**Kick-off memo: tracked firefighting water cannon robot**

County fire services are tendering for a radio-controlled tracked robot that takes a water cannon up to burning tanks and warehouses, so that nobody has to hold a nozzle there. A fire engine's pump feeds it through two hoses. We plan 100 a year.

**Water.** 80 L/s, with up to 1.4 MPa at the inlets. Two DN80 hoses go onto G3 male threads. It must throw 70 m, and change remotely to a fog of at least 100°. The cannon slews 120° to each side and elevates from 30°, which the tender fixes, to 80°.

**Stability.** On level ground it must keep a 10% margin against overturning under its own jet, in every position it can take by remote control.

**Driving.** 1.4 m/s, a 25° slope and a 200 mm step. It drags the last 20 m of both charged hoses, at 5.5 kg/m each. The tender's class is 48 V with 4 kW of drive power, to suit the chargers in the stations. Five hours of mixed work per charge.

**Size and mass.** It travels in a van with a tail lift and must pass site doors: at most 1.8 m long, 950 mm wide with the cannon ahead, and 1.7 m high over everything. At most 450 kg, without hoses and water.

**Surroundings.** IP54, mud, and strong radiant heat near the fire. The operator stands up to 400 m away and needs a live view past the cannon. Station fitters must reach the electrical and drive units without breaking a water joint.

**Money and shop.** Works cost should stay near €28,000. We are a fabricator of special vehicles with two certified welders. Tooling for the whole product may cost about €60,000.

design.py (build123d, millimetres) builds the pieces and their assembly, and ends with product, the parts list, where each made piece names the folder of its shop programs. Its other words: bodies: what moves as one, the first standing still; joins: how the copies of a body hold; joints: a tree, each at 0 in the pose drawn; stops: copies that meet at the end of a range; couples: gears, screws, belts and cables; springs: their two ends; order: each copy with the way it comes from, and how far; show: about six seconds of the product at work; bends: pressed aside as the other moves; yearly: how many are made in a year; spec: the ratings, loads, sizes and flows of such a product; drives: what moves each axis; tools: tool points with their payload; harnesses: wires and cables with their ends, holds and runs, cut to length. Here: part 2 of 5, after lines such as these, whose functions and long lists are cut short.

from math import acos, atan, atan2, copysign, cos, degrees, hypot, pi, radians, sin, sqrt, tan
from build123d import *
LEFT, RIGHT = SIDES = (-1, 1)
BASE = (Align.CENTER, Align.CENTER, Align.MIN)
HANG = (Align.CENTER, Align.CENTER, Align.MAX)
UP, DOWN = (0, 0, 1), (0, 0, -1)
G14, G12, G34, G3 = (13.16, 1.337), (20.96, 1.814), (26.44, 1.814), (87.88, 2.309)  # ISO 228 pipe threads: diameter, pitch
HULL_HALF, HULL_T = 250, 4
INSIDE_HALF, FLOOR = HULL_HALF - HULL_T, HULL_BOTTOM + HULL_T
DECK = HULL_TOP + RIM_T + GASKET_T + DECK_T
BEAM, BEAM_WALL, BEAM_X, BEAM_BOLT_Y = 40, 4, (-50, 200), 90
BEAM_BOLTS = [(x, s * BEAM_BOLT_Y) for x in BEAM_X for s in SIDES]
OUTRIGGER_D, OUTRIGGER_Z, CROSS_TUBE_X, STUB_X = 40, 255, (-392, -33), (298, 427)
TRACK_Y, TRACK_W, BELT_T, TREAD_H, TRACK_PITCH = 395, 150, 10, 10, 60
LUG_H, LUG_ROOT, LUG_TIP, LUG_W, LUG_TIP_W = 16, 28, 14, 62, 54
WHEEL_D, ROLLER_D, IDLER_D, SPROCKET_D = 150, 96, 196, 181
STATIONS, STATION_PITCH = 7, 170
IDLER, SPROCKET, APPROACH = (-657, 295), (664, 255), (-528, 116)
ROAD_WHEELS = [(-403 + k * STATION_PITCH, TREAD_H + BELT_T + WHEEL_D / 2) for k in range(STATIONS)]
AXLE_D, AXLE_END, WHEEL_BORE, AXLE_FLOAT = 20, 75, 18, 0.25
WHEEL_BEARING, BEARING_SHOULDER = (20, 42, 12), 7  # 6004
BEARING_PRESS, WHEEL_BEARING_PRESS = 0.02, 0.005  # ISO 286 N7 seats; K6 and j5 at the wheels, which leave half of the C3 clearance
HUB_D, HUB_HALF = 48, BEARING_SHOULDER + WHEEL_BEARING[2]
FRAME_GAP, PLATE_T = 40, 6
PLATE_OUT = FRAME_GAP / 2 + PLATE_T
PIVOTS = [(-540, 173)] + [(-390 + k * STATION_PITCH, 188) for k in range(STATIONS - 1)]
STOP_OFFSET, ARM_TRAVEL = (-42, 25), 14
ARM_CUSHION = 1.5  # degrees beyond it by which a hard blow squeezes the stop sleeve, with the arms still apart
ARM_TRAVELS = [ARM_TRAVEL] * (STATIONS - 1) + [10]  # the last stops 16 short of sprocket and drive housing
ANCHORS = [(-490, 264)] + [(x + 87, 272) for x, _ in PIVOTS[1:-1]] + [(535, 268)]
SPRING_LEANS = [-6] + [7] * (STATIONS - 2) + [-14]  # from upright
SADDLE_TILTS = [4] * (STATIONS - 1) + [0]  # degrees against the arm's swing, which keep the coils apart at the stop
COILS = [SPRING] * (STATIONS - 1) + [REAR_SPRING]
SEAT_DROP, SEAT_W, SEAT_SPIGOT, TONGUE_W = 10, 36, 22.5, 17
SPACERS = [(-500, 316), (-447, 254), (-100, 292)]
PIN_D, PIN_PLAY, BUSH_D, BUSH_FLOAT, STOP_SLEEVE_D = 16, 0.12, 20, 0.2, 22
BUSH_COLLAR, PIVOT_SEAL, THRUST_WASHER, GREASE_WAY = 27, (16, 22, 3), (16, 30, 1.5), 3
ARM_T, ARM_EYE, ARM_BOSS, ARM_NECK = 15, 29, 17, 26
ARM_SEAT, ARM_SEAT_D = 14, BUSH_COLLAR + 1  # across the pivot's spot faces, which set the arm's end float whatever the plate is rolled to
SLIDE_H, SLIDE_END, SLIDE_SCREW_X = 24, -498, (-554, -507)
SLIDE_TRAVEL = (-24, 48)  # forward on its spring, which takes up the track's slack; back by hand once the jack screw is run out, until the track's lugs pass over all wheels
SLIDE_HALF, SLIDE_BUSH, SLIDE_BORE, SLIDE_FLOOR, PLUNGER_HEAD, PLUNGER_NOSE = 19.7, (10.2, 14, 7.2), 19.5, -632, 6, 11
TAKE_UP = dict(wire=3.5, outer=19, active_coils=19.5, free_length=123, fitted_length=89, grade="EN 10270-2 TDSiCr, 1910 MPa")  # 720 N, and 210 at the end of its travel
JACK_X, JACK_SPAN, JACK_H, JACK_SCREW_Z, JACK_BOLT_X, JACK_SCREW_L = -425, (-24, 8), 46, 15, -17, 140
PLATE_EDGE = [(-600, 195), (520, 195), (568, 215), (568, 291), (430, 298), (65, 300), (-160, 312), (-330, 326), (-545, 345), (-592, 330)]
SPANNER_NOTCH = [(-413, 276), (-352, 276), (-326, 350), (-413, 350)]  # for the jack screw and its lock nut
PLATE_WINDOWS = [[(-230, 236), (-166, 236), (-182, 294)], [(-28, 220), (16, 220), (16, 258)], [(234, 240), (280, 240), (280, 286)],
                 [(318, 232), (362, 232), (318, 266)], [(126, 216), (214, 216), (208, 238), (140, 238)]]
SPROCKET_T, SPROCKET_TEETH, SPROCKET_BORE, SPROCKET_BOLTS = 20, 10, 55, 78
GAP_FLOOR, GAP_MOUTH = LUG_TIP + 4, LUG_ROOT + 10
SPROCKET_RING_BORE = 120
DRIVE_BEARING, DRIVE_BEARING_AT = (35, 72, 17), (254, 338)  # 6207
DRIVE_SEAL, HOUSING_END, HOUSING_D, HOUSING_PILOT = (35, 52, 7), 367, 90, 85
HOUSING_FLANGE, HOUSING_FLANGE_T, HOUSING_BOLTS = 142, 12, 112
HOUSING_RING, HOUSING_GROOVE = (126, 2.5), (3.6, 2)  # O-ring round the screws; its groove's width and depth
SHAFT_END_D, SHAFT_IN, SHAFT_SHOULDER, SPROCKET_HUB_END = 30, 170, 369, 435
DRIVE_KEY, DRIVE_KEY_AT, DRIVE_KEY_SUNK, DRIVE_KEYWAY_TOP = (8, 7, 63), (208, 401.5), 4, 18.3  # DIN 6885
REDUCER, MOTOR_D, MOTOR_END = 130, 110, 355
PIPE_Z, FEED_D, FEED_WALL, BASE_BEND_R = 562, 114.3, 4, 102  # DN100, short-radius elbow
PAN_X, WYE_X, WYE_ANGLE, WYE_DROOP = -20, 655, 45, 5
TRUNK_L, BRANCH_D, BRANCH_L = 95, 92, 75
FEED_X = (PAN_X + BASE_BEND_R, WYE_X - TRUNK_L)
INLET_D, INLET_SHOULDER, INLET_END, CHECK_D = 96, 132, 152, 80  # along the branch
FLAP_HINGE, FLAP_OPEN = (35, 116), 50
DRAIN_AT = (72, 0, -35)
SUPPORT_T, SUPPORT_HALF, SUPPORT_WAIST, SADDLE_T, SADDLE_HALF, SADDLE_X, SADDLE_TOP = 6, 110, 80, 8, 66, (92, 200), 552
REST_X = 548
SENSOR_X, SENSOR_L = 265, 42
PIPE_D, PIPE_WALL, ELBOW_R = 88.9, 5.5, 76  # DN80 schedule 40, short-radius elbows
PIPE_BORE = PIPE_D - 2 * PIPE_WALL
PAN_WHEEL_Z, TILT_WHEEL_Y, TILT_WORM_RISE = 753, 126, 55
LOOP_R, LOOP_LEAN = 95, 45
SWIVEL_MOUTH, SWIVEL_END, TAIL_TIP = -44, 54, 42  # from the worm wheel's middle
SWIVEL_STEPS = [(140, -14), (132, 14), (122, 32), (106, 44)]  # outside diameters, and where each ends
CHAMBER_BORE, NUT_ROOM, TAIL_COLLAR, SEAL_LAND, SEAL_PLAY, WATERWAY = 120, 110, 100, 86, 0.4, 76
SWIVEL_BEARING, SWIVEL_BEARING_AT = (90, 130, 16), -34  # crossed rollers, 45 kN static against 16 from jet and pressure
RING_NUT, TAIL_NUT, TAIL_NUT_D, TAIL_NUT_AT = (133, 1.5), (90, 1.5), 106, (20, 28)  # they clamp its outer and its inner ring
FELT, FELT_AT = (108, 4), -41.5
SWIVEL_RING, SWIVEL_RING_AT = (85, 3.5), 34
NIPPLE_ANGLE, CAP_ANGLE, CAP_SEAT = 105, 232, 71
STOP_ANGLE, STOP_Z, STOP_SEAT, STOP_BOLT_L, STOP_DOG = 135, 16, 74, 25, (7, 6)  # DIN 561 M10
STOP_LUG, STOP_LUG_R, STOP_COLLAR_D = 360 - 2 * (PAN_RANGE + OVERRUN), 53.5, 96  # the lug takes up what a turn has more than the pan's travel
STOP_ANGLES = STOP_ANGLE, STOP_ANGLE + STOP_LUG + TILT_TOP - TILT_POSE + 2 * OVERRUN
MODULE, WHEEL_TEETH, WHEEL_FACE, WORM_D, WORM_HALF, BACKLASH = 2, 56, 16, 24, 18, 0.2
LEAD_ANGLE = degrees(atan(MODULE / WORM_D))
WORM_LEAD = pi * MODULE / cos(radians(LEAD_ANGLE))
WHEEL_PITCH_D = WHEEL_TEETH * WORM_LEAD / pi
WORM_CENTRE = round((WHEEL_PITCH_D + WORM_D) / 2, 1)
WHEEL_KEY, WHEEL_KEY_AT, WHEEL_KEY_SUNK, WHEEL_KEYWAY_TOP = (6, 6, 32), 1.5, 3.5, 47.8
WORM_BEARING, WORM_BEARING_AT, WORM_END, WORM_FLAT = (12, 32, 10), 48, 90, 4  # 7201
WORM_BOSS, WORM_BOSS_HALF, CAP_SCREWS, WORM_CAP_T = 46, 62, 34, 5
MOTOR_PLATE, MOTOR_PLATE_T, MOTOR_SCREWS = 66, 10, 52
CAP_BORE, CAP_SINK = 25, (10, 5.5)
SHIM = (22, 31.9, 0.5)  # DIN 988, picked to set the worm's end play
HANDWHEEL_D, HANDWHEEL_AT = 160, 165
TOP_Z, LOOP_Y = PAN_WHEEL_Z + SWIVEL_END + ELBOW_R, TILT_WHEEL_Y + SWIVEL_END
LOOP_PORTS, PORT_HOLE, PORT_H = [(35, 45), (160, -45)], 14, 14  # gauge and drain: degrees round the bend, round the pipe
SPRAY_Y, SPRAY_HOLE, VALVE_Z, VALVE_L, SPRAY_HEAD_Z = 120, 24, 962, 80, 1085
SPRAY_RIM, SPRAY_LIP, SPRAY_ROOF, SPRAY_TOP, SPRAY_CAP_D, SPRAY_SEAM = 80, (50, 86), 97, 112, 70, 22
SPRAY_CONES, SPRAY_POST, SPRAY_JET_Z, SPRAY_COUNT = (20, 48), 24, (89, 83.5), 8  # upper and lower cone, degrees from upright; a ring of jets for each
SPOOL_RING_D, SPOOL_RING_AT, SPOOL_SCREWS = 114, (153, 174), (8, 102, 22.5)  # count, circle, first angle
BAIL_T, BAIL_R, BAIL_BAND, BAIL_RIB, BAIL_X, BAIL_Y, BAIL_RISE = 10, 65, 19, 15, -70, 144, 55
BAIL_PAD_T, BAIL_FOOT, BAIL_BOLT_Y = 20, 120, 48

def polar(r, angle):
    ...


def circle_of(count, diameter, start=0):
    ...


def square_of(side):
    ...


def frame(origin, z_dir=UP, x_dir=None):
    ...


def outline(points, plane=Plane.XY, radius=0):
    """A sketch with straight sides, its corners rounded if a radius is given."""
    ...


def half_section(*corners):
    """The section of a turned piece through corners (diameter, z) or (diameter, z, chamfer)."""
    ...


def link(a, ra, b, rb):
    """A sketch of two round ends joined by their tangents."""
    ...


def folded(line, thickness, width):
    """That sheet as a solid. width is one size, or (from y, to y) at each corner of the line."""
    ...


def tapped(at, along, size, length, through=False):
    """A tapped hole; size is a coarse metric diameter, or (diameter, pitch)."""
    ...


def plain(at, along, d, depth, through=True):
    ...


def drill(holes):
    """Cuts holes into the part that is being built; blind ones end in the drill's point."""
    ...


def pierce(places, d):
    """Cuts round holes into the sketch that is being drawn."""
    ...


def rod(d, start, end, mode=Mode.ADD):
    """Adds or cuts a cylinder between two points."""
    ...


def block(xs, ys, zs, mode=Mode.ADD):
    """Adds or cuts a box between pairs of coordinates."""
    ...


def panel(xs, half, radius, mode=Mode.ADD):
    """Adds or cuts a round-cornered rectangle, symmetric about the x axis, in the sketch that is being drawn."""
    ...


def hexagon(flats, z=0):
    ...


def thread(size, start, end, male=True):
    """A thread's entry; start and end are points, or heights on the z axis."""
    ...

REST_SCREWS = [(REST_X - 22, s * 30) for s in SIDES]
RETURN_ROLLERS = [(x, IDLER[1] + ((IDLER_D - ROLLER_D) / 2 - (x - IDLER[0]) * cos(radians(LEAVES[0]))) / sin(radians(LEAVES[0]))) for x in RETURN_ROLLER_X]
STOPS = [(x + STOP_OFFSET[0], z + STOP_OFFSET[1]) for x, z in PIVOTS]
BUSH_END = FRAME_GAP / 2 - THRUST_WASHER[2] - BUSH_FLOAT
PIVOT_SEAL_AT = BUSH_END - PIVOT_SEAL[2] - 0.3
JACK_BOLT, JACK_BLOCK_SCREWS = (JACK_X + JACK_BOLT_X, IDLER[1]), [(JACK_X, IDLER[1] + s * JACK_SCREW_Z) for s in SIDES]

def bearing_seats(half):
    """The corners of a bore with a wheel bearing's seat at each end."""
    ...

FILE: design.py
def make_bearing_spacer():
    """Its rib centres it in the hub until the axle comes"""
    bore, face, rib = AXLE_D + 0.2, AXLE_D + 5, WHEEL_BEARING[1] - 5.6
    with BuildPart() as spacer:
        revolve(half_section((bore, -BEARING_SHOULDER, 0.6), (face, -BEARING_SHOULDER), (face, -2), (rib, -2), (rib, 2), (face, 2), (face, BEARING_SHOULDER), (bore, BEARING_SHOULDER, 0.6)), Axis.Z)
    return spacer.part


def make_arm_hub():  # pressed into the arm
    tight = HUB_D + 0.08
    with BuildPart() as hub:
        revolve(half_section((tight, -HUB_HALF, 1), (tight, ARM_T / 2), (HUB_D + 5, ARM_T / 2), (HUB_D + 5, HUB_HALF, 1), *bearing_seats(HUB_HALF)), Axis.Z)
    return hub.part


def make_roller_hub():  # clamped between the side plates
    spigot, body = HUB_D - 0.3, HUB_D + 6
    with BuildPart() as hub:
        revolve(half_section((spigot, -PLATE_OUT, 1), (spigot, -FRAME_GAP / 2), (body, -FRAME_GAP / 2), (body, FRAME_GAP / 2), (spigot, FRAME_GAP / 2),
                             (spigot, PLATE_OUT, 1), *bearing_seats(PLATE_OUT)), Axis.Z)
    return hub.part


def spring_frame(station):
    """In the side view: the spring's foot, with y along the spring."""
    return Pos(*ANCHORS[station]) * Rot(0, 0, -SPRING_LEANS[station]) * Pos(0, -SEAT_DROP - COILS[station]["fitted_length"])


def saddle_frame(station):
    """The middle of the arm's saddle, which is tilted about the front edge of the spring's foot; the fitted length holds at that edge."""
    half = COILS[station]["outer"] / 2
    return spring_frame(station) * Pos(-half, 0) * Rot(0, 0, -SADDLE_TILTS[station]) * Pos(half, 0)


def arm_eyes(station):
    return [(x - PIVOTS[station][0], z - PIVOTS[station][1]) for x, z in [ROAD_WHEELS[station]] + [APPROACH] * (station == 0)]


def swing_arm(station):
    """About its pivot: wheel eye on a dropped neck, which passes under the next arm; a saddle and tongue for the spring; and a tail whose slot sets the travel."""
    reach, angle = hypot(*STOP_OFFSET), degrees(atan2(STOP_OFFSET[1], STOP_OFFSET[0]))
    middle, saddle, half = polar(reach, angle - ARM_TRAVELS[station] / 2), COILS[station]["outer"] / 2 + 1, TONGUE_W / 2
    seat = [(saddle, 0), (half, 0), (half - 1, 14), (1 - half, 14), (-half, 0), (-saddle, 0)]
    foot, eye = Pos(-PIVOTS[station][0], -PIVOTS[station][1]) * saddle_frame(station), Vector(arm_eyes(station)[0])
    neck = eye + eye.normalized().rotate(Axis.Z, -90) * (ARM_EYE - ARM_NECK - 0.2)
    ahead = eye.rotate(Axis.Z, ARM_TRAVEL + ARM_CUSHION) - Vector(STATION_PITCH, 0)
    with BuildPart() as arm:
        with BuildSketch():
            for end, r in [(middle, 24), ((foot * Pos(0, -8)).position, ARM_BOSS), (neck, ARM_NECK)] + [(roller, ARM_EYE) for roller in arm_eyes(station)[1:]]:
                add(link((0, 0), ARM_BOSS, tuple(end), r))
            with Locations(eye):
                Circle(ARM_EYE)
            with Locations(foot):
                add(outline([(-22, -20), (24, -40), *seat]))
                add(outline([(saddle + 8, 40), *seat, (-saddle - 8, 40)]), mode=Mode.SUBTRACT)
            for end in (angle, angle - ARM_TRAVELS[station]):
                add(link(polar(reach, end), STOP_SLEEVE_D / 2, middle, STOP_SLEEVE_D / 2 + 1), mode=Mode.SUBTRACT)
            if station:  # a relief for the eye of the arm ahead on its squeezed stop
                add(link((ahead.X - 30, ahead.Y), ARM_EYE + 2, (ahead.X + 2, ahead.Y), ARM_EYE + 2), mode=Mode.SUBTRACT)
            pierce(arm_eyes(station), HUB_D)
            pierce([(0, 0)], BUSH_D)
        extrude(amount=ARM_T / 2, both=True)
        for side in SIDES:
            rod(ARM_SEAT_D, (0, 0, side * ARM_SEAT / 2), (0, 0, side * ARM_T / 2), Mode.SUBTRACT)
    return arm.part


def make_front_arm():
    return swing_arm(0)


def make_swing_arm():
    return swing_arm(1)


def make_rear_arm():
    return swing_arm(STATIONS - 1)


def make_arm_bush():
    """A pair leaves a grease chamber between them; each has a lip seal in its collar, and bears on a thrust washer"""
    tight, seal = BUSH_D + 0.05, PIVOT_SEAL[1]
    with BuildPart() as bush:
        revolve(half_section((PIN_D, GREASE_WAY / 2), (tight, GREASE_WAY / 2, 0.5), (tight, ARM_SEAT / 2), (BUSH_COLLAR, ARM_SEAT / 2), (BUSH_COLLAR, BUSH_END, 0.3), (seal, BUSH_END, 0.3),
                             (seal, PIVOT_SEAL_AT), (PIN_D, PIVOT_SEAL_AT, 0.5)), Axis.Z)
    return bush.part


PIN_HOLE = [tapped((0, 0, FRAME_GAP / 2), DOWN, 10, FRAME_GAP, True)]
PIN_GREASE_HOLE = [plain((PIN_D / 2, 0, 0), (-1, 0, 0), GREASE_WAY, PIN_D / 2)]
SEAT_HOLE = [tapped((0, FRAME_GAP / 2, 0), (0, -1, 0), 10, FRAME_GAP, True)]
SLIDE_HOLES = ([plain((SLIDE_END - IDLER[0], 0, 0), (-1, 0, 0), SLIDE_BORE, SLIDE_END - SLIDE_FLOOR, False)]
               + [tapped((x - IDLER[0], 0, SLIDE_HALF), DOWN, 10, 2 * SLIDE_HALF, True) for x in SLIDE_SCREW_X])
JACK_HOLES = ([plain((JACK_BOLT_X, 0, FRAME_GAP / 2), DOWN, 8.5, FRAME_GAP)] + [tapped((JACK_BOLT_X, 0, s * FRAME_GAP / 2), (0, 0, -s), 10, 12.5) for s in SIDES]
              + [tapped((0, s * JACK_SCREW_Z, FRAME_GAP / 2), DOWN, 8, FRAME_GAP, True) for s in SIDES] + [tapped((JACK_SPAN[1], 0, 0), (-1, 0, 0), 12, JACK_SPAN[1] - JACK_SPAN[0], True)])


def make_frame_pin():
    """Stop and spacer between the side plates."""
    with BuildPart() as pin:
        revolve(half_section((0, -FRAME_GAP / 2), (PIN_D - PIN_PLAY, -FRAME_GAP / 2, 0.5), (PIN_D - PIN_PLAY, FRAME_GAP / 2, 0.5), (0, FRAME_GAP / 2)), Axis.Z)
        drill(PIN_HOLE)
    return pin.part


def make_pivot_pin():
    """Hard-chromed. It is greased where it stands: a nipple takes the outer screw's place, and old grease leaves past the seals' lips"""
    with BuildPart() as pin:
        add(make_frame_pin())
        drill(PIN_GREASE_HOLE)
    return pin.part


def make_ring(bore, outside, length, start=0):
    with BuildPart() as ring:
        with BuildSketch(Plane.XY.offset(start)):
            Circle(outside / 2)
            Circle(bore / 2, mode=Mode.SUBTRACT)
        extrude(amount=length)
    return ring.part


def make_stop_sleeve():  # polyurethane, 60 Shore D
    return make_ring(PIN_D, STOP_SLEEVE_D, FRAME_GAP, -FRAME_GAP / 2)


def make_frame_sleeve():
    with BuildPart() as sleeve:
        revolve(half_section((12.5, -FRAME_GAP / 2), (22, -FRAME_GAP / 2, 0.5), (22, FRAME_GAP / 2, 0.5), (12.5, FRAME_GAP / 2)), Axis.Z)
    return sleeve.part


def make_spring(coil):
    return make_ring(coil["outer"] - 2 * coil["wire"], coil["outer"], coil["fitted_length"])


def make_spring_seat():
    with BuildPart() as seat:
        Box(SEAT_W, FRAME_GAP, 2 * SEAT_DROP)
        fillet(seat.edges().filter_by(Axis.Z), 3)
        rod(SEAT_SPIGOT, (0, 0, SEAT_DROP), (0, 0, SEAT_DROP + 7))
        drill(SEAT_HOLE)
    return seat.part


def make_idler_slide():
    with BuildPart() as slide:
        with BuildSketch() as shape:
            Circle(ARM_EYE - 1)
            panel((0, SLIDE_END - IDLER[0]), SLIDE_H / 2, 2)
            fillet(shape.vertices().filter_by_position(Axis.X, 10, ARM_EYE), 15)
        extrude(amount=SLIDE_HALF, both=True)
        revolve(half_section((0, SLIDE_HALF), *[corner[:2] for corner in bearing_seats(SLIDE_HALF)], (0, -SLIDE_HALF)), Axis.Z, mode=Mode.SUBTRACT)
        drill(SLIDE_HOLES)
    return slide.part


def make_slide_bush():
    """Screwed to the slide, it runs in the side plate's slot, and holds the screw's head clear of the thickest plate with its coat"""
    bore, d, length = SLIDE_BUSH
    with BuildPart() as bush:
        revolve(half_section((bore, 0), (d, 0, 0.3), (d, length, 0.3), (bore, length)), Axis.Z)
    return bush.part


def make_plunger():
    """Seats the take-up spring on the jack screw, and its nose is the slide's back stop, which takes the pull in reverse.
    With the jack screw run out, its head meets the tips of the slide's rear screws: the spring is caged, and the slide is free"""
    d = SLIDE_BORE - 0.2
    cone = [(across, -TAKE_UP["fitted_length"] - 0.3 * (SLIDE_BORE - across)) for across in (6, PLUNGER_NOSE)]  # seats in the drill's point
    with BuildPart() as plunger:
        revolve(half_section((0, cone[0][1]), *cone, (PLUNGER_NOSE, 0), (d, 0), (d, PLUNGER_HEAD, 0.3), (0, PLUNGER_HEAD)), Axis.Z)
    return plunger.part


def make_jack_block():
    with BuildPart() as jack:
        block(JACK_SPAN, (-JACK_H / 2, JACK_H / 2), (-FRAME_GAP / 2, FRAME_GAP / 2))
        fillet(jack.edges().filter_by(Axis.Z), 2)
        drill(JACK_HOLES)
    return jack.part


def make_side_plate():
    with BuildPart() as plate:
        with BuildSketch():
            add(outline(PLATE_EDGE, radius=12))
            for pivot, stop in zip(PIVOTS, STOPS):
                add(link(pivot, 22, stop, 22))
            with Locations(*RETURN_ROLLERS):
                Circle(ROLLER_D / 2 - LUG_H - 2)
            for window in [*PLATE_WINDOWS, SPANNER_NOTCH]:
                add(outline(window, radius=4), mode=Mode.SUBTRACT)
            pierce(RETURN_ROLLERS, HUB_D)
            pierce(PIVOTS + STOPS + SPACERS + ANCHORS + [JACK_BOLT], 10.5)
            pierce([(x, OUTRIGGER_Z) for x in CROSS_TUBE_X + STUB_X], 13)
            pierce(JACK_BLOCK_SCREWS, 8.5)
            front, rear = (x + travel for x, travel in zip(SLIDE_SCREW_X, SLIDE_TRAVEL))
            with Locations(((front + rear) / 2, IDLER[1])):
                SlotCenterToCenter(rear - front, SLIDE_BUSH[1] + 0.2, mode=Mode.SUBTRACT)
        extrude(amount=PLATE_T / 2, both=True)
    return plate.part


# ---------------------------------------------------------------- track drive; z is the distance from the robot's middle

SPROCKET_SEAT = TRACK_Y - SPROCKET_T / 2
SHAFT_OUT = SPROCKET_HUB_END - 1
SHAFT_HOLE = [tapped((0, 0, SHAFT_OUT), DOWN, 10, 22)]
SPROCKET_HUB_HOLES = [tapped((x, y, SPROCKET_SEAT), DOWN, 8, SPROCKET_SEAT - SHAFT_SHOULDER, True) for x, y in circle_of(6, SPROCKET_BOLTS)]
HOUSING_HOLES = [plain((x, y, HULL_HALF), UP, 8.5, HOUSING_FLANGE_T) for x, y in circle_of(6, HOUSING_BOLTS)]
REDUCER_HOLES = [tapped((x, y, s * REDUCER / 2), (0, 0, -s), 8, 18) for x, y in circle_of(6, HOUSING_BOLTS) for s in SIDES]
CIRCLIP = (75, 2.5)  # DIN 472 for a bore of 72: groove, thickness
MOTOR_LEADS, MOTOR_SIGNAL = (-235, MOTOR_D / 2 + 12, 0), (-MOTOR_END, 20, 0)


def sprocket_plate(bore):
    """Three, welded together, bear on the lugs' whole width."""
    r = SPROCKET_D / 2
    with BuildPart() as plate:
        with BuildSketch() as teeth:
            Circle(r)
            with PolarLocations(0, SPROCKET_TEETH):
                add(outline([(r - LUG_H - 2, -GAP_FLOOR / 2), (r + 8, -GAP_MOUTH / 2), (r + 8, GAP_MOUTH / 2), (r - LUG_H - 2, GAP_FLOOR / 2)], radius=3), mode=Mode.SUBTRACT)
            fillet([v for v in teeth.vertices() if hypot(v.X, v.Y) > r - 0.1], 3)
            pierce([(0, 0)], bore)
        extrude(amount=SPROCKET_T / 2, both=True)
    return plate.part


def make_sprocket():
    with BuildPart() as sprocket:
        add(sprocket_plate(SPROCKET_BORE))
        drill(SPROCKET_HOLES)
    return sprocket.part


def make_sprocket_ring():
    return sprocket_plate(SPROCKET_RING_BORE)


SPROCKET_HOLES = [plain((x, y, SPROCKET_T / 2), DOWN, 8.5, SPROCKET_T) for x, y in circle_of(6, SPROCKET_BOLTS)]


def make_sprocket_hub():
    pilot = SPROCKET_BORE - 0.3
    with BuildPart() as hub:
        revolve(half_section((SHAFT_END_D, SHAFT_SHOULDER, 0.6), (98, SHAFT_SHOULDER, 1), (98, SPROCKET_SEAT, 1), (pilot, SPROCKET_SEAT),
                             (pilot, SPROCKET_HUB_END, 1), (SHAFT_END_D, SPROCKET_HUB_END, 0.6)), Axis.Z)
        block((0, DRIVE_KEYWAY_TOP), (-DRIVE_KEY[0] / 2, DRIVE_KEY[0] / 2), (SHAFT_SHOULDER, SPROCKET_HUB_END), Mode.SUBTRACT)
        drill(SPROCKET_HUB_HOLES)
    return hub.part


def make_key(width, height, length):
    """DIN 6885 A, lying along z and standing on x = 0."""
    with BuildPart() as key:
        with BuildSketch(Plane.YZ):
            SlotOverall(length, width, rotation=90)
        extrude(amount=height)
    return key.part


def make_drive_shaft():
    end, seat = SHAFT_END_D - 0.02, DRIVE_BEARING[0] + 0.01
    collar = DRIVE_BEARING_AT[0] + DRIVE_BEARING[2], DRIVE_BEARING_AT[1]
    with BuildPart() as shaft:
        revolve(half_section((0, SHAFT_IN), (end, SHAFT_IN, 1), (end, HULL_HALF), (seat, HULL_HALF, 1), (seat, collar[0]), (42, collar[0]), (42, collar[1]), (seat, collar[1]),
                             (seat, SHAFT_SHOULDER, 0.6), (end, SHAFT_SHOULDER), (end, SHAFT_OUT, 1), (0, SHAFT_OUT)), Axis.Z)
        with Locations(*[(SHAFT_END_D / 2 - DRIVE_KEY_SUNK, 0, z) for z in DRIVE_KEY_AT]):
            add(make_key(*DRIVE_KEY), mode=Mode.SUBTRACT)
        drill(SHAFT_HOLE)
    return shaft.part


def drive_housing_blank():
    bore, start, flange = DRIVE_BEARING[1] - BEARING_PRESS, INSIDE_HALF + 0.5, HULL_HALF + HOUSING_FLANGE_T
    shoulder, seal, clip = DRIVE_BEARING_AT[1] + DRIVE_BEARING[2], HOUSING_END - DRIVE_SEAL[2], DRIVE_BEARING_AT[0]
    with BuildPart() as housing:
        revolve(half_section((bore, start, 0.8), (HOUSING_PILOT, start, 0.8), (HOUSING_PILOT, HULL_HALF), (HOUSING_FLANGE, HULL_HALF, 0.5), (HOUSING_FLANGE, flange, 1),
                             (HOUSING_D, flange, 2), (HOUSING_D, HOUSING_END, 3), (DRIVE_SEAL[1], HOUSING_END, 0.5), (DRIVE_SEAL[1], seal), (46, seal), (46, shoulder + 2),
                             (64, shoulder + 2), (64, shoulder), (bore, shoulder), (bore, clip), (CIRCLIP[0], clip), (CIRCLIP[0], clip - 2.65), (bore, clip - 2.65)), Axis.Z)
    return housing.part


def make_drive_housing():
    with BuildPart() as housing:
        add(drive_housing_blank())
        add(make_ring(HOUSING_RING[0] - 1, HOUSING_RING[0] - 1 + 2 * HOUSING_GROOVE[0], HOUSING_GROOVE[1], HULL_HALF), mode=Mode.SUBTRACT)
        drill(HOUSING_HOLES)
    return housing.part


def make_end_washer():
    return make_ring(10.5, 44, 4)


def make_drive_motor():
    """Bevel reducer with a flange face on each side, finned motor, brake with its release lever, and encoder cover"""
    with BuildPart() as motor:
        Box(REDUCER, REDUCER, REDUCER)
        fillet(motor.edges().filter_by(Axis.Z), 15)
        rod(100, (-REDUCER / 2, 0, 0), (-125, 0, 0))
        block((-135, -125), (-57, 57), (-57, 57))
        with BuildSketch(Plane.YZ.offset(-135)):
            Circle(MOTOR_D / 2 - 4)
            with PolarLocations(MOTOR_D / 2 - 4, 16):
                Rectangle(8, 4)
        extrude(amount=-155)
        rod(MOTOR_D, (-290, 0, 0), (-332, 0, 0))
        rod(8, (-311, 0, 0), (-311, 85, 0))
        rod(16, (-311, 80, 0), (-311, 100, 0))
        rod(76, (-332, 0, 0), (-MOTOR_END, 0, 0))
        block((MOTOR_LEADS[0], -165), (40, MOTOR_D / 2 + 24), (-28, 28))
        rod(50.2, (0, 0, -REDUCER), (0, 0, REDUCER), Mode.SUBTRACT)
        Cylinder(40.1, 20.1, mode=Mode.SUBTRACT)
        drill(REDUCER_HOLES)
    return motor.part


def make_drive_output():  # the reducer's hollow shaft
    with BuildPart() as output:
        add([make_ring(SHAFT_END_D, 50, REDUCER - 2, 1 - REDUCER / 2), make_ring(SHAFT_END_D, 80, 20, -10)])
        block((0, DRIVE_KEYWAY_TOP), (-DRIVE_KEY[0] / 2, DRIVE_KEY[0] / 2), (-REDUCER, REDUCER), Mode.SUBTRACT)
    return output.part


# ---------------------------------------------------------------- fixed pipework

WYE_HOLES = [dict(tapped(DRAIN_AT, (-1, 0, 0), G12, 14), depth=50, through=True)]
INLET_THREAD = [thread(G3, INLET_END, INLET_SHOULDER + 4)]
REST_LINE, REST_T = [(-60, 0), (0, 0), (0, 36)], 2
SENSOR_HOLE = [plain((-FEED_D / 2, 0, SENSOR_X - FEED_X[0]), (1, 0, 0), PORT_HOLE, 10)]


def branch(side):
    """On the Y piece: z along a branch, x up."""
    return frame((0, 0, 0), (*polar(1, side * WYE_ANGLE), 0), UP) * Rot(0, -WYE_DROOP, 0)


def make_elbow(d, wall, radius):
    """A 90 degree butt-weld elbow: it starts along z and ends along x."""
    with BuildPart() as elbow:
        with BuildSketch():
            Circle(d / 2)
            Circle(d / 2 - wall, mode=Mode.SUBTRACT)
        revolve(axis=Axis((radius, 0, 0), (0, 1, 0)), revolution_arc=90)
    return elbow.part


def make_feed_pipe():
    with BuildPart() as pipe:
        add(make_ring(FEED_D - 2 * FEED_WALL, FEED_D, FEED_X[1] - FEED_X[0]))
        drill(SENSOR_HOLE)
    return pipe.part


def make_pressure_sensor():
    with BuildPart() as sensor:
        revolve(half_section((0, -10), (G14[0], -10), (G14[0], 0), (18, 0), (18, SENSOR_L - 10, 1), (12, SENSOR_L - 10), (12, SENSOR_L), (0, SENSOR_L)), Axis.Z)
        extrude(hexagon(19), 8)
    return sensor.part


def wye_form(inset):
    """Trunk, branches and drain: the outside, or, a wall further in, the waterway."""
    with BuildPart() as form:
        r = FEED_D / 2 - inset
        rod(2 * r, (-TRUNK_L, 0, 0), (r, 0, 0))
        fillet(form.edges().sort_by(Axis.X)[-1], r - 8)
        with Locations(*[branch(s) for s in SIDES]):
            Cylinder(BRANCH_D / 2 - inset, BRANCH_L, align=BASE)
        rod(28 - 2.5 * inset, (25, 0, DRAIN_AT[2]), DRAIN_AT)
    return form.part


def wye_outside():
    with BuildPart() as wye:
        add(wye_form(0))
        for start in (0, 13):  # two beads at the weld end
            rod(FEED_D + 6, (start - TRUNK_L, 0, 0), (start + 4 - TRUNK_L, 0, 0))
    return wye.part


def make_y_piece():
    with BuildPart() as wye:
        add(wye_outside())
        add(wye_form(FEED_WALL), mode=Mode.SUBTRACT)
        drill(WYE_HOLES)
    return wye.part


def make_inlet():
    """Holds a check valve; G3 for a DN80 hose coupling."""
    bore = BRANCH_D - 2 * FEED_WALL
    with BuildPart() as inlet:
        revolve(half_section((bore, BRANCH_L), (INLET_D, BRANCH_L, 2), (INLET_D, INLET_SHOULDER, 1), (84.8, INLET_SHOULDER), (84.8, INLET_SHOULDER + 4), (G3[0], INLET_SHOULDER + 4),
                             (G3[0], INLET_END, 1.5), (CHECK_D - 2, INLET_END, 0.5), (CHECK_D - 2, INLET_SHOULDER - 6), (bore, INLET_SHOULDER - 9)), Axis.Z)
    return inlet.part


def make_check_seat():
    x, z = FLAP_HINGE
    with BuildPart() as seat:
        revolve(half_section((64, z + 6), (CHECK_D - 2.2, z + 6), (CHECK_D - 2.2, INLET_END), (84, INLET_END), (84, INLET_END + 2), (64, INLET_END + 2)), Axis.Z)
        for side in SIDES:
            block((x - 2.5, x + 2.5), (side * 4.2, side * 7), (z - 2.5, z + 7))
        rod(3, (x, -7, z), (x, 7, z))
    return seat.part


def make_check_flap():
    x, z = FLAP_HINGE
    with BuildPart() as flap:
        rod(69, (0, 0, z + 3.5), (0, 0, z + 6))
        block((x - 2.8, x + 10), (-20, 20), (z, z + 10), Mode.SUBTRACT)
        block((x - 22, x - 1), (-4, 4), (z, z + 3.5))
        rod(6, (x, -4, z), (x, 4, z))
        rod(3.1, (x, -4, z), (x, 4, z), Mode.SUBTRACT)
    return flap.part


def make_hose_coupling():
    """DN80 snap coupling with a G3 socket and two spanner lugs."""
    start = INLET_SHOULDER
    with BuildPart() as coupling:
        revolve(half_section((G3[0], start), (100, start, 2), (100, start + 16, 2), (94, start + 16), (94, start + 26), (102, start + 26, 1), (102, start + 38, 1), (84, start + 38),
                             (84, start + 62), (90, start + 62), (88, start + 80, 2), (72, start + 80), (72, INLET_END + 2), (G3[0], INLET_END + 2)), Axis.Z)
        for side in SIDES:
            rod(12, (side * 48, 0, start + 32), (side * 60, 0, start + 32))
    return coupling.part


def make_drain_cock():
    with BuildPart() as cock:
        Cylinder(G12[0] / 2, 11, align=HANG)
        extrude(hexagon(24), 38)
        rod(10, (0, 0, 19), (0, 20, 19))
        block((-14, 14), (18, 24), (15, 23))
        rod(10, (0, 0, 26), (0, 0, 38), Mode.SUBTRACT)
    return cock.part


def make_monitor_support():
    with BuildPart() as support:
        with BuildSketch():
            panel((BEAM_X[0] - BEAM / 2, BEAM_X[1] + BEAM / 2), SUPPORT_HALF, 12)
            with Locations(*[(0, s * (SUPPORT_WAIST + BEAM)) for s in SIDES]):  # room for the service covers
                panel((BEAM_X[0] + BEAM / 2, BEAM_X[1] - BEAM / 2), BEAM, 12, Mode.SUBTRACT)
            pierce(BEAM_BOLTS, 13.5)
        extrude(amount=SUPPORT_T)
    return support.part


def make_saddle():
    foot, top = DECK + SUPPORT_T - PIPE_Z, SADDLE_TOP - PIPE_Z
    with BuildPart() as saddle:
        with BuildSketch():
            add(outline([(-SADDLE_HALF, foot), (SADDLE_HALF, foot), (SADDLE_HALF, top), (-SADDLE_HALF, top)]))
            pierce([(0, 0)], FEED_D + 0.2)
        extrude(amount=SADDLE_T / 2, both=True)
    return saddle.part

def make_support_cheek():
    """With its twin it makes a channel of the support, which carries the jet's reaction to both beams"""
    front, rear, foot = BEAM_X[0] - 15, BEAM_X[1] + 15, DECK + SUPPORT_T
    with BuildPart() as cheek:
        extrude(outline([(front, foot), (rear, foot), (rear, SADDLE_TOP), (SADDLE_X[0] - 50, SADDLE_TOP), (front, foot + 22)], radius=2), SADDLE_T / 2, both=True)
    return cheek.part


def make_pipe_rest():
    with BuildPart() as rest:
        add(folded(REST_LINE, REST_T, 100))
        rod(FEED_D + 0.2, (-10, 0, PIPE_Z - DECK), (10, 0, PIPE_Z - DECK), Mode.SUBTRACT)
        drill([plain((x - REST_X, y, 0), UP, 6, REST_T) for x, y in REST_SCREWS])
    return rest.part


# ---------------------------------------------------------------- swivels: origin in the worm wheel, worm on the +x side, motor toward +y

def radial(angle, r, z):
    return (*polar(r, angle), z), (*polar(-1, angle), 0)


STOP_HOLES = [tapped(*radial(angle, STOP_SEAT, STOP_Z), 10, STOP_SEAT - NUT_ROOM / 2 + 1, True) for angle in STOP_ANGLES]
GREASE_HOLE, CAP_HOLE = tapped(*radial(NIPPLE_ANGLE, SWIVEL_STEPS[1][0] / 2, 0), 6, 7, True), tapped(*radial(CAP_ANGLE, CAP_SEAT, -1), (16, 1.5), 13, True)
CLIP_HOLE = tapped((WORM_CENTRE + WORM_BOSS / 2, 0, 17), (-1, 0, 0), 5, 10)
SWIVEL_PORTS = [*STOP_HOLES, GREASE_HOLE, CAP_HOLE, CLIP_HOLE]
BEARING_END, SEAL_START = SWIVEL_BEARING_AT + SWIVEL_BEARING[2], TAIL_NUT_AT[1] + 1
BODY_THREAD, RING_NUT_THREAD = [thread(RING_NUT, SWIVEL_MOUTH, SWIVEL_BEARING_AT - 1, False)], [thread(RING_NUT, SWIVEL_BEARING_AT, SWIVEL_MOUTH)]
TAIL_THREAD, TAIL_NUT_THREAD = [thread(TAIL_NUT, *TAIL_NUT_AT[::-1])], [thread(TAIL_NUT, *TAIL_NUT_AT[::-1], False)]
RING_NUT_HOLES = [plain((x, y, SWIVEL_MOUTH), UP, 5, 5, False) for x, y in circle_of(4, 119, 45)]  # for a pin spanner
TAIL_NUT_HOLES = [plain((x, y, TAIL_NUT_AT[1]), DOWN, 4, 4, False) for x, y in circle_of(4, 98, 45)]
WORM_BOSS_HOLES = [tapped((WORM_CENTRE + x, s * WORM_BOSS_HALF, z), (0, -s, 0), 5, 10) for s in SIDES for x, z in square_of(CAP_SCREWS)]
MOTOR_PLATE_HOLES = [tapped((x, y, MOTOR_PLATE_T), DOWN, 5, MOTOR_PLATE_T, True) for x, y in square_of(MOTOR_SCREWS)]
WORM_BORE = WORM_BEARING[1] - BEARING_PRESS
MOTOR_FACE = WORM_BOSS_HALF + MOTOR_PLATE_T
CHAMBER_END, CAP_SPIGOT = WHEEL_FACE / 2 + 1, WORM_BOSS_HALF - WORM_BEARING_AT - WORM_BEARING[2] - SHIM[2]
INSPECTION_THREAD = [thread((16, 1.5), -7, -2.2)]


def swivel_room(stock):
    """The turned inside of a swivel body: thread, bearing seat, gear chamber, O-ring groove and waterway. The seal bore keeps stock until the body is welded."""
    d, seat, land, groove = RING_NUT[0], SWIVEL_BEARING[1] + 0.03, SEAL_LAND + SEAL_PLAY - 2 * stock, SEAL_LAND + 1.6 * SWIVEL_RING[1]  # the seat is bored H7
    relief = SWIVEL_BEARING_AT - 1, SWIVEL_BEARING_AT + 2
    with BuildPart() as room:
        revolve(half_section((0, SWIVEL_MOUTH), (d, SWIVEL_MOUTH), (d, relief[0]), (d + 0.5, relief[0]), (d + 0.5, relief[1]), (seat, relief[1]), (seat, BEARING_END), (CHAMBER_BORE, BEARING_END),
                             (CHAMBER_BORE, CHAMBER_END), (NUT_ROOM, CHAMBER_END), (NUT_ROOM, SEAL_START), (land, SEAL_START, 0.5 + stock), (land, SWIVEL_RING_AT - 2.4), (groove, SWIVEL_RING_AT - 2.4),
                             (groove, SWIVEL_RING_AT + 2.4), (land, SWIVEL_RING_AT + 2.4), (land, TAIL_TIP + 0.5), (PIPE_BORE, TAIL_TIP + 0.5), (PIPE_BORE, SWIVEL_END), (0, SWIVEL_END)), Axis.Z)
    return room.part


def swivel_outside(stock=0):
    """The body as cast, without its core; stock is left on the ends of the worm boss. Its thin neck keeps the weld's pull from the seats."""
    (mouth, z1), (chamber, z2), (waist, z3), (gland, z4) = SWIVEL_STEPS
    with BuildPart() as body:
        revolve(half_section((0, SWIVEL_MOUTH), (mouth, SWIVEL_MOUTH, 1), (mouth, z1, 2), (chamber, z1, 1), (chamber, z2, 2), (waist, z2, 1), (waist, z3, 2), (gland, z3, 3), (gland, z4, 2),
                             (PIPE_D, z4, 3), (PIPE_D, SWIVEL_END), (0, SWIVEL_END)), Axis.Z)
        with BuildSketch(Plane.XZ):
            with Locations((WORM_CENTRE, 0)):
                RectangleRounded(WORM_BOSS, WORM_BOSS, 6)
        extrude(amount=WORM_BOSS_HALF + stock, both=True)
        for angle, seat, top, r in [(angle, STOP_SEAT, STOP_Z, 10) for angle in STOP_ANGLES] + [(CAP_ANGLE, CAP_SEAT, CAP_HOLE["at"][2], 13)]:
            pad = Plane((*polar(seat, angle), 0), x_dir=UP, z_dir=(*polar(-1, angle), 0))
            extrude(pad * link((top, 0), r, (z1, 0), r), 25)
    return body.part


def make_swivel_body(stock=0):
    with BuildPart() as body:
        add(swivel_outside())
        add(swivel_room(stock), mode=Mode.SUBTRACT)
        rod(WORM_BORE, (WORM_CENTRE, -WORM_BOSS_HALF, 0), (WORM_CENTRE, WORM_BOSS_HALF, 0), Mode.SUBTRACT)
        drill(SWIVEL_PORTS + WORM_BOSS_HOLES)
    return body.part


def swivel_tail(*weld_end):
    """From its weld end: collar, h6 seat of bearing and wheel, thread, and the O-ring's land with a lead-in of 15 degrees."""
    seat, relief = SWIVEL_BEARING[0] - 0.02, TAIL_NUT[0] - 2.4
    with BuildPart() as tail:
        revolve(half_section(*weld_end, (TAIL_COLLAR, SWIVEL_BEARING_AT, 0.5), (seat, SWIVEL_BEARING_AT), (seat, TAIL_NUT_AT[0] - 3), (relief, TAIL_NUT_AT[0] - 3), (relief, TAIL_NUT_AT[0]),
                             (seat, TAIL_NUT_AT[0]), (seat, TAIL_NUT_AT[1], 1), (SEAL_LAND, TAIL_NUT_AT[1]), (SEAL_LAND, TAIL_TIP - 4), (SEAL_LAND - 8 * tan(radians(15)), TAIL_TIP),
                             (WATERWAY, TAIL_TIP, 1), (WATERWAY, SWIVEL_MOUTH)), Axis.Z)
        with Locations((SWIVEL_BEARING[0] / 2 - WHEEL_KEY_SUNK, 0, WHEEL_KEY_AT)):
            add(make_key(*WHEEL_KEY), mode=Mode.SUBTRACT)
    return tail.part


def make_pan_tail():
    start, shoulder = PIPE_Z + BASE_BEND_R - PAN_WHEEL_Z, SWIVEL_MOUTH - 12
    return swivel_tail((WATERWAY, shoulder + 4), (FEED_D - 2 * FEED_WALL, start), (FEED_D, start, 1), (FEED_D, shoulder, 1), (TAIL_COLLAR, shoulder))


def make_tilt_tail():
    start = ELBOW_R - TILT_WHEEL_Y
    return swivel_tail((PIPE_BORE, start), (PIPE_D, start, 1), (PIPE_D, SWIVEL_MOUTH), (TAIL_COLLAR, SWIVEL_MOUTH, 1.5))


def make_ring_nut():
    """Holds the bearing in the body against the water's thrust, and carries the felt"""
    bore, face = TAIL_COLLAR + 1, SWIVEL_BEARING_AT
    with BuildPart() as ring:
        revolve(half_section((bore, SWIVEL_MOUTH), (RING_NUT[0], SWIVEL_MOUTH), (RING_NUT[0], face, 1), (CHAMBER_BORE, face), (CHAMBER_BORE, face - 1), (bore, face - 1),
                             (bore, FELT_AT + FELT[1]), (FELT[0], FELT_AT + FELT[1]), (FELT[0], FELT_AT), (bore, FELT_AT)), Axis.Z)
        drill(RING_NUT_HOLES)
    return ring.part


def make_tail_nut():
    with BuildPart() as ring:
        revolve(half_section((TAIL_NUT[0], TAIL_NUT_AT[0]), (TAIL_NUT_D, TAIL_NUT_AT[0], 0.5), (TAIL_NUT_D, TAIL_NUT_AT[1], 0.5), (TAIL_NUT[0], TAIL_NUT_AT[1])), Axis.Z)
        drill(TAIL_NUT_HOLES)
    return ring.part


def make_felt_ring():
    return make_ring(TAIL_COLLAR - 0.5, FELT[0], FELT[1], FELT_AT)


THROAT_R, HOB_R, WHEEL_OUTSIDE = WORM_D / 2 - MODULE, WORM_D / 2 + 1.25 * MODULE, WHEEL_PITCH_D + 3 * MODULE


def hob_rise(z):
    """How much further out the teeth lie at z than in the wheel's middle: the hob is sunk to the worm's place."""
    return HOB_R - sqrt(HOB_R ** 2 - z ** 2)


def stop_lug():
    """A ring with a lug, whose flanks meet the stop bolts' points."""
    flank = lambda side, r: Vector(polar(r, side * STOP_LUG / 2)) + Vector(polar(STOP_DOG[0] / 2, side * (STOP_LUG / 2 - 90)))
    with BuildSketch() as hub:
        add(outline([(p.X, p.Y) for p in (flank(-1, 20), flank(-1, 100), flank(1, 100), flank(1, 20))]))
        Circle(STOP_COLLAR_D / 2)
        fillet([v for v in hub.vertices() if hypot(v.X, v.Y) < STOP_LUG_R], 2.6)
        Circle(STOP_LUG_R, mode=Mode.INTERSECT)
    return hub.sketch


def stop_collar_blank():
    bore = SWIVEL_BEARING[0] + 0.15
    with BuildPart() as blank:
        revolve(half_section((bore, WHEEL_FACE / 2, 0.5), (2 * STOP_LUG_R, WHEEL_FACE / 2), (2 * STOP_LUG_R, TAIL_NUT_AT[0]), (bore, TAIL_NUT_AT[0], 0.5)), Axis.Z)
    return blank.part


def make_stop_collar():
    """It shares the worm wheel's key"""
    with BuildPart() as collar:
        add(stop_collar_blank())
        extrude(stop_lug(), TAIL_NUT_AT[0], mode=Mode.INTERSECT)
        block((0, WHEEL_KEYWAY_TOP), (-WHEEL_KEY[0] / 2, WHEEL_KEY[0] / 2), (0, TAIL_NUT_AT[0]), Mode.SUBTRACT)
    return collar.part


def make_worm_wheel():
    """A stock wheel, throated and right-handed, which its maker bores and keys. Against the hardened worm it bears 240 N m in wear and 330 in bending, by BS 721"""
    pitch_r = WHEEL_PITCH_D / 2
    pressure = atan(tan(radians(20)) / cos(radians(LEAD_ANGLE)))
    involute = lambda angle: tan(angle) - angle
    half_gap = lambda r, rise: degrees(pi / 2 / WHEEL_TEETH + (BACKLASH - 2 * rise * tan(pressure)) / WHEEL_PITCH_D - involute(pressure) + involute(acos(pitch_r * cos(pressure) / r)))
    with BuildPart() as gap:
        for z in (k * WHEEL_FACE / 4 for k in range(-2, 3)):
            rise, middle, tip = hob_rise(z), 180 / WHEEL_TEETH + degrees(z * tan(radians(LEAD_ANGLE)) / pitch_r), WHEEL_OUTSIDE / 2 + 0.3
            root = pitch_r - 1.25 * MODULE + rise
            flanks = [[polar(r, middle + s * half_gap(r, rise)) for r in (root, (root + tip) / 2, tip)] for s in SIDES]
            with BuildSketch(Plane.XY.offset(z)):
                with BuildLine():
                    for flank in flanks:
                        ThreePointArc(*flank)
                    for k in (0, 2):
                        Line(flanks[0][k], flanks[1][k])
                make_face()
        loft()
    with BuildPart() as wheel:
        bore, hub, half = SWIVEL_BEARING[0], TAIL_COLLAR + 2, WHEEL_FACE / 2
        revolve(half_section((bore, BEARING_END, 0.6), (hub, BEARING_END, 0.5), (hub, -half), (WHEEL_OUTSIDE, -half), (WHEEL_OUTSIDE, half), (bore, half, 0.6)), Axis.Z)
        Torus(WORM_CENTRE, THROAT_R, mode=Mode.SUBTRACT)
        with PolarLocations(0, WHEEL_TEETH):
            add(gap.part, mode=Mode.SUBTRACT)
        block((0, WHEEL_KEYWAY_TOP), (-WHEEL_KEY[0] / 2, WHEEL_KEY[0] / 2), (BEARING_END, half), Mode.SUBTRACT)
    return wheel.part


WORM_ROOT, WORM_TIP = WORM_D - 2.5 * MODULE, WORM_D + 2 * MODULE
WORM_GAP_ROOT = WORM_LEAD / 2 - 2.5 * MODULE * tan(radians(20))
WORM_SEAT, WORM_SEAT_END = WORM_BEARING[0] + 0.01, WORM_BEARING_AT + WORM_BEARING[2]  # ground after hardening


def worm_blank(stock=0.0):
    seat, neck, end = WORM_SEAT + 2 * stock, 17, WORM_SEAT_END
    with BuildPart() as blank:
        revolve(half_section((0, -end), (seat, -end, 0.5), (seat, -WORM_BEARING_AT), (neck, -WORM_BEARING_AT), (neck, -WORM_HALF), (WORM_TIP, -WORM_HALF, 2), (WORM_TIP, WORM_HALF, 2), (neck, WORM_HALF),
                             (neck, WORM_BEARING_AT), (seat, WORM_BEARING_AT), (seat, end + 1, 0.5), (9.98, end + 1), (9.98, WORM_END, 0.5), (0, WORM_END)), Axis.Z)
    return blank.part


def make_worm():
    """Single start, right-handed, its flanks hardened and polished; at under 5 degrees of lead it locks itself"""
    root, out = WORM_ROOT / 2, WORM_TIP / 2 + 0.5
    narrow, wide = WORM_GAP_ROOT / 2, WORM_GAP_ROOT / 2 + (out - root) * tan(radians(20))
    with BuildPart() as turn:
        with BuildLine() as path:
            Helix(WORM_LEAD, WORM_LEAD, WORM_D / 2)
        sweep(outline([(root, -narrow), (out, -wide), (out, wide), (root, narrow)], Plane.XZ), path.line, is_frenet=True)
    with BuildPart() as worm:
        add(worm_blank(), rotation=(0, 0, 90))
        for k in range(-4, 4):
            with Locations((0, 0, k * WORM_LEAD)):
                add(turn.part, mode=Mode.SUBTRACT)
        block((WORM_FLAT, 10), (-10, 10), (MOTOR_FACE - 2, WORM_END), Mode.SUBTRACT)
    return worm.part


def cap_holes(thickness):
    return [plain((x, y, thickness), DOWN, 5.5, thickness) for x, y in square_of(CAP_SCREWS)]


def bearing_cap(side, thickness):
    """A square cap whose spigot bears on the worm bearing's outer ring."""
    with BuildPart() as cap:
        with BuildSketch():
            RectangleRounded(side, side, 6)
        extrude(amount=thickness)
        add(make_ring(CAP_BORE, WORM_BEARING[1] - 0.1, CAP_SPIGOT, -CAP_SPIGOT))
        drill(cap_holes(thickness))
    return cap.part


def make_worm_cap():
    return bearing_cap(WORM_BOSS, WORM_CAP_T)


def make_motor_plate():
    with BuildPart() as plate:
        add(bearing_cap(MOTOR_PLATE, MOTOR_PLATE_T))
        rod(CAP_BORE, (0, 0, 0), (0, 0, MOTOR_PLATE_T), Mode.SUBTRACT)
        with Locations(*[(x, y, MOTOR_PLATE_T) for x, y in square_of(CAP_SCREWS)]):
            Cylinder(CAP_SINK[0] / 2, CAP_SINK[1], align=HANG, mode=Mode.SUBTRACT)
        drill(MOTOR_PLATE_HOLES)
    return plate.part


def make_inspection_cap():
    with BuildPart() as cap:
        revolve(half_section((0, -7), (16, -7, 1), (16, -2.2), (14, -2.2), (14, 0), (54, 0, 1), (54, 22, 4), (0, 22)), Axis.Z)
    return cap.part


def gear_motor_flange():
    with BuildPart() as flange:
        with BuildSketch():
            RectangleRounded(MOTOR_PLATE, MOTOR_PLATE, 6)
            pierce(square_of(MOTOR_SCREWS), 5.5)
        extrude(amount=4)
        Cylinder(CAP_BORE / 2 - 0.05, 2, align=HANG)
    return flange.part


TILT_MOTOR_LEAD, PAN_MOTOR_LEAD = (-38, 0, 78), (-168, 0, 38)


def make_tilt_motor():
    with BuildPart() as motor:
        add(gear_motor_flange())
        revolve(half_section((0, 4), (56, 4), (56, 36), (63, 36, 1), (63, 100, 2), (0, 100)), Axis.Z)
        rod(14, (0, 0, TILT_MOTOR_LEAD[2]), TILT_MOTOR_LEAD)
        rod(18.1, (0, 0, -2), (0, 0, 24), Mode.SUBTRACT)
        rod(30.1, (0, 0, 9.95), (0, 0, 18.05), Mode.SUBTRACT)
    return motor.part


def make_pan_motor():
    """A bevel gear head with a through shaft; the motor lies forward."""
    x, _, z = PAN_MOTOR_LEAD
    with BuildPart() as motor:
        add(gear_motor_flange())
        revolve(half_section((0, 4), (60, 4), (60, 70, 4), (30, 70), (30, 80), (0, 80)), Axis.Z)
        rod(38, (0, 0, z), (-46, 0, z))
        rod(58, (-46, 0, z), (x + 8, 0, z))
        rod(14, (x + 8, 0, z), PAN_MOTOR_LEAD)
        rod(18.1, (0, 0, -2), (0, 0, 80), Mode.SUBTRACT)
        rod(30.1, (0, 0, 9.95), (0, 0, 18.05), Mode.SUBTRACT)
    return motor.part


def motor_output(length):
    """The gear head's output, with a D socket for the worm."""
    with BuildPart() as output:
        Cylinder(9, length, align=BASE)
        rod(30, (0, 0, 10), (0, 0, 18))
        with BuildSketch():
            Circle(5)
            with Locations((WORM_FLAT + 5.02, 0)):
                Rectangle(10, 10, mode=Mode.SUBTRACT)
        extrude(amount=WORM_END - MOTOR_FACE + 2, mode=Mode.SUBTRACT)
    return output.part


def make_tilt_output():
    return motor_output(23.9)


HANDWHEEL_PIN = [plain((-15, 0, 10), (1, 0, 0), 4.3, 30)]


def make_pan_output():
    seat = HANDWHEEL_AT - MOTOR_FACE
    with BuildPart() as output:
        add(motor_output(seat))
        rod(13.8, (0, 0, seat), (0, 0, seat + 26))
        rod(4, (-10, 0, seat + 10), (10, 0, seat + 10), Mode.SUBTRACT)
    return output.part


def make_handwheel():
    grip, dish = 20, 40
    with BuildPart() as wheel:
        revolve(half_section((0, 0), (30, 0, 1), (30, 16), (38, 18), (38, 30, 2), (0, 30)), Axis.Z)
        with BuildSketch(Plane.XZ):
            with Locations(((HANDWHEEL_D - grip) / 2, dish)):
                RectangleRounded(grip, grip + 2, grip / 2 - 1)
        revolve(axis=Axis.Z)
        for angle in (30, 150, 270):
            spoke, reach = Plane((0, 0, 0), x_dir=(*polar(1, angle), 0), z_dir=(*polar(1, angle - 90), 0)), (HANDWHEEL_D - grip) / 2
            extrude(outline([(10, 14), (reach, dish - 4), (reach, dish + 5), (10, 25)], spoke), 7, both=True)
        rod(14, (0, 0, 0), (0, 0, 30), Mode.SUBTRACT)
        drill(HANDWHEEL_PIN)
    return wheel.part


# ---------------------------------------------------------------- loop, cooling spray and monitor box

def loop_port(bend, round_pipe):
    """On the loop, whose centre line starts on +x and turns about z: a place on the pipe's skin."""
    way = Vector(*polar(cos(radians(round_pipe)), bend), -sin(radians(round_pipe)))
    return frame(Vector(*polar(LOOP_R, bend), 0) + way * PIPE_D / 2, way)


LOOP_HOLES = [plain(p.position, -p.z_axis.direction, PORT_HOLE, 10) for p in (loop_port(*port) for port in LOOP_PORTS)]
SPOOL_HOLE = [plain((PIPE_D / 2, 0, SPRAY_Y), (-1, 0, 0), SPRAY_HOLE, 10)]
PORT_THREAD = [dict(tapped((0, 0, PORT_H), DOWN, G14, 12.5), depth=PORT_H + 3, through=True)]
SPRAY_BOSS_H, SPRAY_NIPPLE_H = VALVE_Z - TOP_Z - PIPE_D / 2, SPRAY_HEAD_Z - VALVE_Z - VALVE_L
SPRAY_BOSS_THREAD = [thread(G34, SPRAY_BOSS_H + 14, SPRAY_BOSS_H + 3)]
SPRAY_NIPPLE_THREADS = [thread(G34, -14, -3), thread(G34, SPRAY_NIPPLE_H + 14, SPRAY_NIPPLE_H + 3)]
SPRAY_HEAD_BORE = [dict(tapped((0, 0, 0), UP, G34, 18), depth=56), plain((0, 0, 0), UP, 14, SPRAY_JET_Z[0] + 1, False)]
SPRAY_THREAD, SPRAY_STUD_END = (8, 1), SPRAY_ROOF + 7.5
SPRAY_STUD, SPRAY_CAP_HOLE = [thread(SPRAY_THREAD, SPRAY_STUD_END, SPRAY_ROOF + 2)], [tapped((0, 0, SPRAY_ROOF), UP, SPRAY_THREAD, 9)]
SPRAY_JETS = [plain(*radial((k + 0.25 + ring / 2) * 360 / SPRAY_COUNT, SPRAY_POST / 2, z), 2, 6) for ring, z in enumerate(SPRAY_JET_Z) for k in range(SPRAY_COUNT)]
SPRAY_BELL = [(SPRAY_LIP[0] + 2 * (SPRAY_LIP[1] - SPRAY_RIM) * tan(radians(SPRAY_CONES[1])), SPRAY_RIM), SPRAY_LIP,
              (SPRAY_LIP[0] - 2 * (SPRAY_ROOF - SPRAY_LIP[1]) * tan(radians(SPRAY_CONES[0])), SPRAY_ROOF)]
NIPPLE_FLATS, NIPPLE_HEX_AT = 30, 25
SPOOL_SCREW_HOLES = [tapped((x, y, SPOOL_RING_AT[1]), DOWN, 5, 7.5) for x, y in circle_of(*SPOOL_SCREWS)]
BAIL_HOLES = [tapped((BAIL_X, BAIL_Y + s * BAIL_BOLT_Y, 0), (1, 0, 0), 10, 17.5) for s in SIDES]


def loop_form(d):
    with BuildPart() as form:
        with BuildSketch(Plane.XZ):
            with Locations((LOOP_R, 0)):
                Circle(d / 2)
        revolve(axis=Axis.Z, revolution_arc=180)
    return form.part


def make_loop():
    """A cored casting: pipe can't be bent so tightly."""
    with BuildPart() as loop:
        add(loop_form(PIPE_D))
        add(loop_form(PIPE_BORE), mode=Mode.SUBTRACT)
        drill(LOOP_HOLES)
    return loop.part


def make_top_spool():
    d, (start, end) = SPOOL_RING_D, SPOOL_RING_AT
    with BuildPart() as spool:
        revolve(half_section((PIPE_BORE, ELBOW_R), (PIPE_D, ELBOW_R, 1), (PIPE_D, start), (d, start, 1), (d, start + 8), (d - 4, start + 8), (d - 4, start + 11), (d, start + 11),
                             (d, end, 1), (PIPE_D, end), (PIPE_D, LOOP_Y, 1), (PIPE_BORE, LOOP_Y)), Axis.Z)
        drill(SPOOL_HOLE + SPOOL_SCREW_HOLES)
    return spool.part


def make_port_boss():
    with BuildPart() as boss:
        revolve(half_section((0, -3), (PORT_HOLE - 0.2, -3), (PORT_HOLE - 0.2, 0), (22, 0), (22, PORT_H, 1), (0, PORT_H)), Axis.Z)
        drill(PORT_THREAD)
    return boss.part


def pipe_stub(z, way):
    """The corners of a G3/4 stub with its relief, from a shoulder at z."""
    return [(23.8, z), (23.8, z + 3 * way), (G34[0], z + 3 * way), (G34[0], z + 14 * way, 1.3), (16, z + 14 * way)]


def make_spray_boss():
    with BuildPart() as boss:
        revolve(half_section((16, -4), (SPRAY_HOLE - 0.2, -4, 0.5), (SPRAY_HOLE - 0.2, 0), (40, 0, 3), (40, 16, 2), (33, 16), (33, SPRAY_BOSS_H), *pipe_stub(SPRAY_BOSS_H, 1)), Axis.Z)
    return boss.part


def spray_nipple_blank():
    with BuildPart() as nipple:
        revolve(half_section(*pipe_stub(0, -1)[::-1], (34, 0, 1), (34, 5), (NIPPLE_FLATS, 5), (NIPPLE_FLATS, NIPPLE_HEX_AT), (34, NIPPLE_HEX_AT), (34, SPRAY_NIPPLE_H, 1), *pipe_stub(SPRAY_NIPPLE_H, 1)), Axis.Z)
    return nipple.part


def make_spray_nipple():
    with BuildPart() as nipple:
        add(spray_nipple_blank())
        with BuildSketch(Plane.XY.offset(NIPPLE_HEX_AT)):
            Circle(NIPPLE_FLATS)
            RegularPolygon(NIPPLE_FLATS / 2, 6, major_radius=False, mode=Mode.SUBTRACT)
        extrude(amount=SPRAY_NIPPLE_H - NIPPLE_HEX_AT, mode=Mode.SUBTRACT)
    return nipple.part


def spray_head_blank():
    with BuildPart() as head:
        revolve(half_section((0, 0), (40, 0), (52, 12), (52, SPRAY_SEAM), (49, SPRAY_SEAM), (49, SPRAY_SEAM + 2), (52, SPRAY_SEAM + 2), (52, 56), (40, 70),
                             (40, SPRAY_RIM - 2, 1), (SPRAY_POST, SPRAY_RIM - 2), (SPRAY_POST, SPRAY_ROOF), (6, SPRAY_ROOF), (6, SPRAY_ROOF + 2),
                             (SPRAY_THREAD[0], SPRAY_ROOF + 2), (SPRAY_THREAD[0], SPRAY_STUD_END, 0.6), (0, SPRAY_STUD_END)), Axis.Z)
    return head.part


def make_spray_head():
    """Two rings of level jets in its post pass 1.7 L/s."""
    with BuildPart() as head:
        add(spray_head_blank())
        drill(SPRAY_HEAD_BORE + SPRAY_JETS)
    return head.part


def spray_cap_blank():
    with BuildPart() as cap:
        revolve(half_section((0, SPRAY_RIM), (SPRAY_CAP_D, SPRAY_RIM, 1), (SPRAY_CAP_D, SPRAY_TOP, 2), (0, SPRAY_TOP)), Axis.Z)
    return cap.part


def make_spray_cap():
    """The jets strike its two cones and fan out downward: the steep sheet meets pedestal and deck 250 from the head, the wide one hatch, tracks and stern at 750."""
    with BuildPart() as cap:
        add(spray_cap_blank())
        revolve(half_section((0, SPRAY_RIM), *SPRAY_BELL, (0, SPRAY_ROOF)), Axis.Z, mode=Mode.SUBTRACT)
        drill(SPRAY_CAP_HOLE)
    return cap.part


VALVE_LEAD = (0, -86, -14)


def make_spray_valve():
    with BuildPart() as valve:
        extrude(hexagon(33), VALVE_L)
        rod(44, (0, 0, 44), (0, -28, 44))
        for start in (28, 39.5):  # flange and bonnet, with its four screws
            with BuildSketch(Plane.XZ.offset(start)):
                with Locations((0, 44)):
                    RectangleRounded(54, 54, 6)
            extrude(amount=10.5)
        rod(50, (0, -28, 44), (0, -50, 44))
        with Locations(*[frame((x, -50, 44 + z), (0, -1, 0)) for x, z in square_of(41)]):
            add(make_cap_screw(6, 8))
        rod(16, (0, -50, 44), (0, -106, 44))
        revolve(half_section((0, 0), (G34[0], 0), (G34[0], 17), (16, 17), (16, VALVE_L - 17), (G34[0], VALVE_L - 17), (G34[0], VALVE_L), (0, VALVE_L)), Axis.Z, mode=Mode.SUBTRACT)
    return valve.part
